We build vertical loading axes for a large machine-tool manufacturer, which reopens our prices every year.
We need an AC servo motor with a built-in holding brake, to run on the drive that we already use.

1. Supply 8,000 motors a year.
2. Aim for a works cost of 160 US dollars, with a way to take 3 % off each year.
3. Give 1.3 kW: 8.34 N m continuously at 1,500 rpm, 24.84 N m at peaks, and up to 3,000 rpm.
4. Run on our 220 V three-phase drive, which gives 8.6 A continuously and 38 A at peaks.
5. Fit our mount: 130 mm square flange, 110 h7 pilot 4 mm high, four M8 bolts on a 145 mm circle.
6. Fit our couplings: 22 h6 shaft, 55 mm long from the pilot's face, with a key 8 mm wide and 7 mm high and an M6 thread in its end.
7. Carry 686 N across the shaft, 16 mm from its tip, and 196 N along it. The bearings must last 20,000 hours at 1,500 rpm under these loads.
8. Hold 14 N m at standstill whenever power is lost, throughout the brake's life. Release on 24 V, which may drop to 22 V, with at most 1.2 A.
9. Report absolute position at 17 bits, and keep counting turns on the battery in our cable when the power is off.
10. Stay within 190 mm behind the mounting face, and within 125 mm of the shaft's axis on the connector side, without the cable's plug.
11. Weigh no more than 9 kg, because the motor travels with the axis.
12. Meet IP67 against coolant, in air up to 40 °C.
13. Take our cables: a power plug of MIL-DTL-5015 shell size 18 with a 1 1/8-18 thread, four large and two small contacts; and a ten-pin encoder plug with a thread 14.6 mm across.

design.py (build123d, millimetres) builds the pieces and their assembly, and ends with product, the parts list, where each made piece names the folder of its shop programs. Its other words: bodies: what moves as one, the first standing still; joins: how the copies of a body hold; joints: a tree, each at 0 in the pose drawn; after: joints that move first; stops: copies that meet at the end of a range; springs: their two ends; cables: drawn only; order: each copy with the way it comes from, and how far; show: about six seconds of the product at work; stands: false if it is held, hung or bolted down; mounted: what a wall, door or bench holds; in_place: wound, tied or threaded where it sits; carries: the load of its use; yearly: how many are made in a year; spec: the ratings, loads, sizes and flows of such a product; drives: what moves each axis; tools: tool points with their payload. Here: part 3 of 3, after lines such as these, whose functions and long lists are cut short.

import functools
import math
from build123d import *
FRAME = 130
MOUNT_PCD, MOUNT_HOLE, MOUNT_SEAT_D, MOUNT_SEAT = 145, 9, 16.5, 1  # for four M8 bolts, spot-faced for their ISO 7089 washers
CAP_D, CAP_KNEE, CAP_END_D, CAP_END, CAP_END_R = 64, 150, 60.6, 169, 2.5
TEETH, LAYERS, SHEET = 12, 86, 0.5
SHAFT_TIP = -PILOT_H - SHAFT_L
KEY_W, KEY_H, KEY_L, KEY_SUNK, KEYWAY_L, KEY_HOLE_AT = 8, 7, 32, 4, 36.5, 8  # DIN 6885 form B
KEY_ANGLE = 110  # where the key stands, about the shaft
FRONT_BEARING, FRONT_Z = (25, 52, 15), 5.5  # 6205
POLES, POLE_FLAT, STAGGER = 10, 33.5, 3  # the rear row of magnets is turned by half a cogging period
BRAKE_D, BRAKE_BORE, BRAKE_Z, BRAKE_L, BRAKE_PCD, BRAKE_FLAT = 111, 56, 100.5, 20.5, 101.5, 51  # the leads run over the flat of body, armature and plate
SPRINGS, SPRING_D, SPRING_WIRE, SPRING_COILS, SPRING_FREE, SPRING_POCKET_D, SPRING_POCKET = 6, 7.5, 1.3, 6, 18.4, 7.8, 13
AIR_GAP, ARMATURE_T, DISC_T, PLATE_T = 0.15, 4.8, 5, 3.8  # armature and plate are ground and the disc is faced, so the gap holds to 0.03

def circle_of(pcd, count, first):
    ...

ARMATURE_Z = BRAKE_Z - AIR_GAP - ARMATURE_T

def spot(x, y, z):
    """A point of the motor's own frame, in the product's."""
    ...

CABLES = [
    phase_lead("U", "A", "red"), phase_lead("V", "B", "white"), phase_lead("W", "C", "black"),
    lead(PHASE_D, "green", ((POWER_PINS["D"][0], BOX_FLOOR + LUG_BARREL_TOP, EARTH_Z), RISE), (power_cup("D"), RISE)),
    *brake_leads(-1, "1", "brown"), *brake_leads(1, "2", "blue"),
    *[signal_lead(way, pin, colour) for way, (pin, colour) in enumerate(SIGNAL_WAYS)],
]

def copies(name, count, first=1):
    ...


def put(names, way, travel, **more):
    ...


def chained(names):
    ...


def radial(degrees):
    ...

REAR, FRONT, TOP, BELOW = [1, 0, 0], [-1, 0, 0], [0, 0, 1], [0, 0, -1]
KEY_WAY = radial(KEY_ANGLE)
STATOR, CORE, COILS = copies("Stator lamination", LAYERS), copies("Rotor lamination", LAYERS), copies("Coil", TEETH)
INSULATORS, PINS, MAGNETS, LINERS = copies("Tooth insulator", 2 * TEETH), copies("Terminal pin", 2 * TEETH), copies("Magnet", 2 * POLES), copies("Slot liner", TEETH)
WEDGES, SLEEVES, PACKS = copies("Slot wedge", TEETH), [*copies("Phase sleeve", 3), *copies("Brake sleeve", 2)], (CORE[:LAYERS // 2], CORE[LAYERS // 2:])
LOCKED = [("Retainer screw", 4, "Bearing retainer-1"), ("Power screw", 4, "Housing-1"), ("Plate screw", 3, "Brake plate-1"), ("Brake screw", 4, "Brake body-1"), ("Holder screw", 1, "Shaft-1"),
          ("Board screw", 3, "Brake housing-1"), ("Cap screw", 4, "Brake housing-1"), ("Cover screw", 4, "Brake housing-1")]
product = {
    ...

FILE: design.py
    "joins": [
        *chained(STATOR), *chained(PACKS[0]), *chained(PACKS[1]),  # bonding varnish, baked before anything else goes on
        *[[name, "Housing-1", "press"] for name in STATOR],  # shrunk in, on retaining compound for 180 C
        *[[name, "Shaft-1", "press"] for name in (*CORE, *copies("Balance ring", 2), "Front inner ring-1", "Rear inner ring-1", "Output key-1", "Hub key-1")],
        *[[name, STATOR[0 if k < TEETH else -1], "glue"] for k, name in enumerate(INSULATORS)],  # the winding's resin
        *[[name, coil, "glue"] for names in (LINERS, WEDGES) for name, coil in zip(names, COILS)],
        *[[coil, INSULATORS[k + end], "tie"] for k, coil in enumerate(COILS) for end in (0, TEETH)],  # wound on
        *[[name, INSULATORS[TEETH + k // 2], "glue"] for k, name in enumerate(PINS)],
        *[[name, other, "solder"] for k, name in enumerate(PINS) for other in (COILS[k // 2], "Connection ring-1")],
        ["Front potting-1", STATOR[0], "glue"], ["Rear potting-1", STATOR[-1], "glue"], ["Rear potting-1", "Housing-1", "glue"],
        *[[name, "Power receptacle-1", "press"] for name in SLEEVES],
        *[[name, CORE[LAYERS // 4 + k // POLES * (LAYERS // 2)], "glue"] for k, name in enumerate(MAGNETS)],
        ["Magnet band-1", "Magnet-1", "glue"],
        *[[name, "Shaft-1", "snap"] for name in copies("Circlip", 2)],
        ["Shaft seal-1", "Housing-1", "press"], ["Stator dowel-1", "Housing-1", "press"],
        ["Nameplate-1", "Housing-1", "glue"],
        ["Brake coil-1", "Brake bobbin-1", "tie"],
        ["Brake bobbin-1", "Brake body-1", "glue"],
        ["Junction socket-1", "Brake body-1", "glue"],
        *[[name, "Brake housing-1", "press"] for name in copies("Sealing plug", 4)],
        ["Encoder magnet-1", "Magnet holder-1", "glue"],
        ["Brake hub-1", "Shaft-1", "glue"],  # retaining compound, so that reversals don't hammer the key
        *[[name, nut, "glue"] for screws, count, nut in LOCKED for name in copies(screws, count)],  # thread locker of medium strength
        ["Angle sensor-1", "Encoder board-1", "solder"],
        ["Encoder socket-1", "Encoder board-1", "solder"],
    ],
    "joints": [
        {"name": "shaft", "type": "hinge", "on": "frame", "moves": "rotor", "at": spot(0, 0, FRONT_Z), "axis": REAR, "after": {"brake": AIR_GAP}},
        {"name": "brake", "type": "slide", "on": "frame", "moves": "armature", "at": spot(0, 0, ARMATURE_Z), "axis": REAR, "range": [0, AIR_GAP]},  # its coil pulls it, the springs return it
    ],
    "stops": [{"joint": "brake", "at": 0, "between": ["Brake armature-1", "Friction disc-1"]}, {"joint": "brake", "at": AIR_GAP, "between": ["Brake armature-1", "Brake body-1"]}],
    "springs": [{"copy": name, "from": ["frame", spot(*p, BRAKE_Z + SPRING_POCKET)], "to": ["armature", spot(*p, BRAKE_Z - AIR_GAP)]} for name, p in zip(copies("Brake spring", SPRINGS), circle_of(BRAKE_PCD, SPRINGS, 0))],
    "drives": [{"joint": "shaft", "by": ["Coil-1", "Magnet-1"], "rated": 8.34, "peak": 24.84, "speed": 3000 * 6, "brake": True}],
    "tools": [{"on": "Shaft-1", "at": spot(0, 0, SHAFT_TIP + KEY_L / 2), "payload_kg": 70}],
    "cables": CABLES,
    "order": [
        {"put": ["Housing-1"]},
        put("Stator dowel-1", TOP, 32),
        {"group": "stator", "steps": [
            {"put": STATOR[:1]}, *[put(name, REAR, 2 * SHEET) for name in STATOR[1:]],
            put(LINERS, REAR, 46),
            put(INSULATORS[:TEETH], FRONT, 5), put(INSULATORS[TEETH:], REAR, 5),
            put(PINS, REAR, 7),
            {"put": COILS, "in_place": "wound"},
            put(WEDGES, REAR, 57),
            {"put": ["Front potting-1"], "in_place": "poured"},
            put("Connection ring-1", REAR, 4)]},
        put("@stator", REAR, 76),  # into the bare housing at 150 C, which cools before any bearing or seal goes in
        {"put": ["Rear potting-1"], "in_place": "poured"},
        *[{"group": f"pack {k}", "steps": [{"put": pack[:1]}, *[put(name, REAR, 2 * SHEET) for name in pack[1:]]]} for k, pack in enumerate(PACKS, 1)],
        {"group": "rotor", "steps": [
            {"put": ["Shaft-1"]},
            put("Balance ring-1", REAR, 115), put("@pack 1", REAR, 110), put("@pack 2", REAR, 90), put("Balance ring-2", REAR, 70),
            *[put(name, radial(KEY_ANGLE + k * 360 / POLES + (1 if k < POLES else -1) * STAGGER / 2), 5) for k, name in enumerate(MAGNETS)],
            {"put": ["Magnet band-1"], "in_place": "wound"},
            put("Hub key-1", KEY_WAY, 10), put("Brake hub-1", REAR, 50), put("Circlip-2", REAR, 30),
            put(["Rear outer ring-1", "Rear inner ring-1"], REAR, 25),
            put("Bearing retainer-1", FRONT, 90), put(["Front outer ring-1", "Front inner ring-1"], FRONT, 85), put("Circlip-1", FRONT, 70)]},  # both bearings are pressed by their inner rings
        put("@rotor", REAR, 151),  # between centres, which keep the magnets off the teeth; a guide stud brings the retainer's threads to their holes
        *[{"group": f"sealed screw {k}", "steps": [{"put": [f"Retainer screw-{k}"]}, put([f"Bonded seal ring-{k}", f"Bonded seal lip-{k}"], REAR, 30)]} for k in range(1, 5)],
        *[put(f"@sealed screw {k}", FRONT, 30) for k in range(1, 5)],
        put("Shaft seal-1", FRONT, 70),
        {"group": "brake coil", "steps": [{"put": ["Brake bobbin-1"]}, {"put": ["Brake coil-1"], "in_place": "wound"}]},
        {"group": "brake", "steps": [
            {"put": ["Brake body-1"]},
            put("@brake coil", FRONT, 20), put("Junction socket-1", TOP, 10),
            put(copies("Brake spring", SPRINGS), FRONT, 20), put("Brake armature-1", FRONT, 10), put(copies("Brake spacer", 3), FRONT, 15),
            put("Friction disc-1", FRONT, 10), put("Brake plate-1", FRONT, 10), put(copies("Plate screw", 3), REAR, 35)]},
        put("@brake", REAR, 55),  # on to the splines in open view; its leads are laid on the flat and plugged in
        put("Junction plug-1", TOP, 10),
        {"group": "rear end", "steps": [
            {"put": ["Brake housing-1"]},
            put("Wave washer-1", FRONT, 50), put("Creep O-ring-1", FRONT, 40), put("Body O-ring-1", FRONT, 10), put("Cap O-ring-1", REAR, 10)]},
        put("@rear end", REAR, 55),  # with 24 V on the brake, which then floats on to its pilot; a guide stud turns it to its screws
        put(copies("Tie washer", 4), REAR, 45), put(copies("Tie screw", 4), REAR, 60),
        put(copies("Brake screw", 4), REAR, 25), put(copies("Sealing plug", 4), REAR, 10),
        put("Cover gasket-1", TOP, 10), put("Junction cover-1", TOP, 10), put(copies("Cover screw", 4), TOP, 15),
        put("Magnet holder-1", REAR, 10), put("Holder screw-1", REAR, 20), put("Encoder magnet-1", REAR, 10),
        put("Encoder shield-1", REAR, 15), put("Encoder carrier-1", REAR, 25),
        {"group": "encoder", "steps": [{"put": ["Encoder board-1"]}, put("Angle sensor-1", FRONT, 5), put("Encoder socket-1", REAR, 5)]},
        put("@encoder", REAR, 15), put(copies("Board screw", 3), REAR, 25), put("Encoder plug-1", REAR, 10),
        {"group": "cap", "steps": [{"put": ["Encoder cap-1"]}, put("Signal gasket-1", TOP, 10), put("Signal receptacle-1", TOP, 15), put(copies("Signal screw", 4), TOP, 20)]},
        put("@cap", REAR, 30), put(copies("Cap screw", 4), REAR, 45),
        {"group": "earth screw", "steps": [{"put": ["Earth screw-1"]}, put("Earth washer-1", BELOW, 10)]},
        put("Earth lug-1", TOP, 25), put("@earth screw", TOP, 30),
        {"group": "receptacle", "steps": [{"put": ["Power receptacle-1"]}, put(SLEEVES, BELOW, 10)]},
        put("Power gasket-1", TOP, 10), put("@receptacle", TOP, 15), put(copies("Power screw", 4), TOP, 35),
        put("Output key-1", KEY_WAY, 10),
        put("Nameplate-1", [0, -1, 0], 10),
    ],
    "show": [{"move": {"brake": AIR_GAP}, "seconds": 0.4},
             *[{"move": {"shaft": angle}, "seconds": 0.5} for angle in (90, 180, 270)],
             {"move": {"shaft": 1350}, "seconds": 2, "steady": True},
             {"move": {"shaft": 0}, "seconds": 2},
             {"move": {"brake": 0}, "seconds": 0.4}],
    "carries": [{"on": ["Shaft-1"], "newtons": 686}],
    "stands": False,
    "mounted": ["Housing-1"],
    "spec": {"size": [CAP_END - SHAFT_TIP, FRAME, None],
             "grams": 7000,
             "volts": 220, "watts": 1300, "ip": 67,  # three phases from the drive, and the shaft's output; the brake has its own 24 V
             "mates": [["Housing-1", f"PCD {MOUNT_PCD}"], ["Shaft-1", "M6"]],
             "loads": [{"on": "Shaft-1", "newtons": 686, "way": [0, 0, -1], "at": spot(0, 0, SHAFT_TIP + KEY_L / 2)},
                       {"on": "Shaft-1", "newtons": 196, "way": REAR, "at": spot(0, 0, SHAFT_TIP)},
                       {"joint": "shaft", "newton_metres": 24.84}]},
}
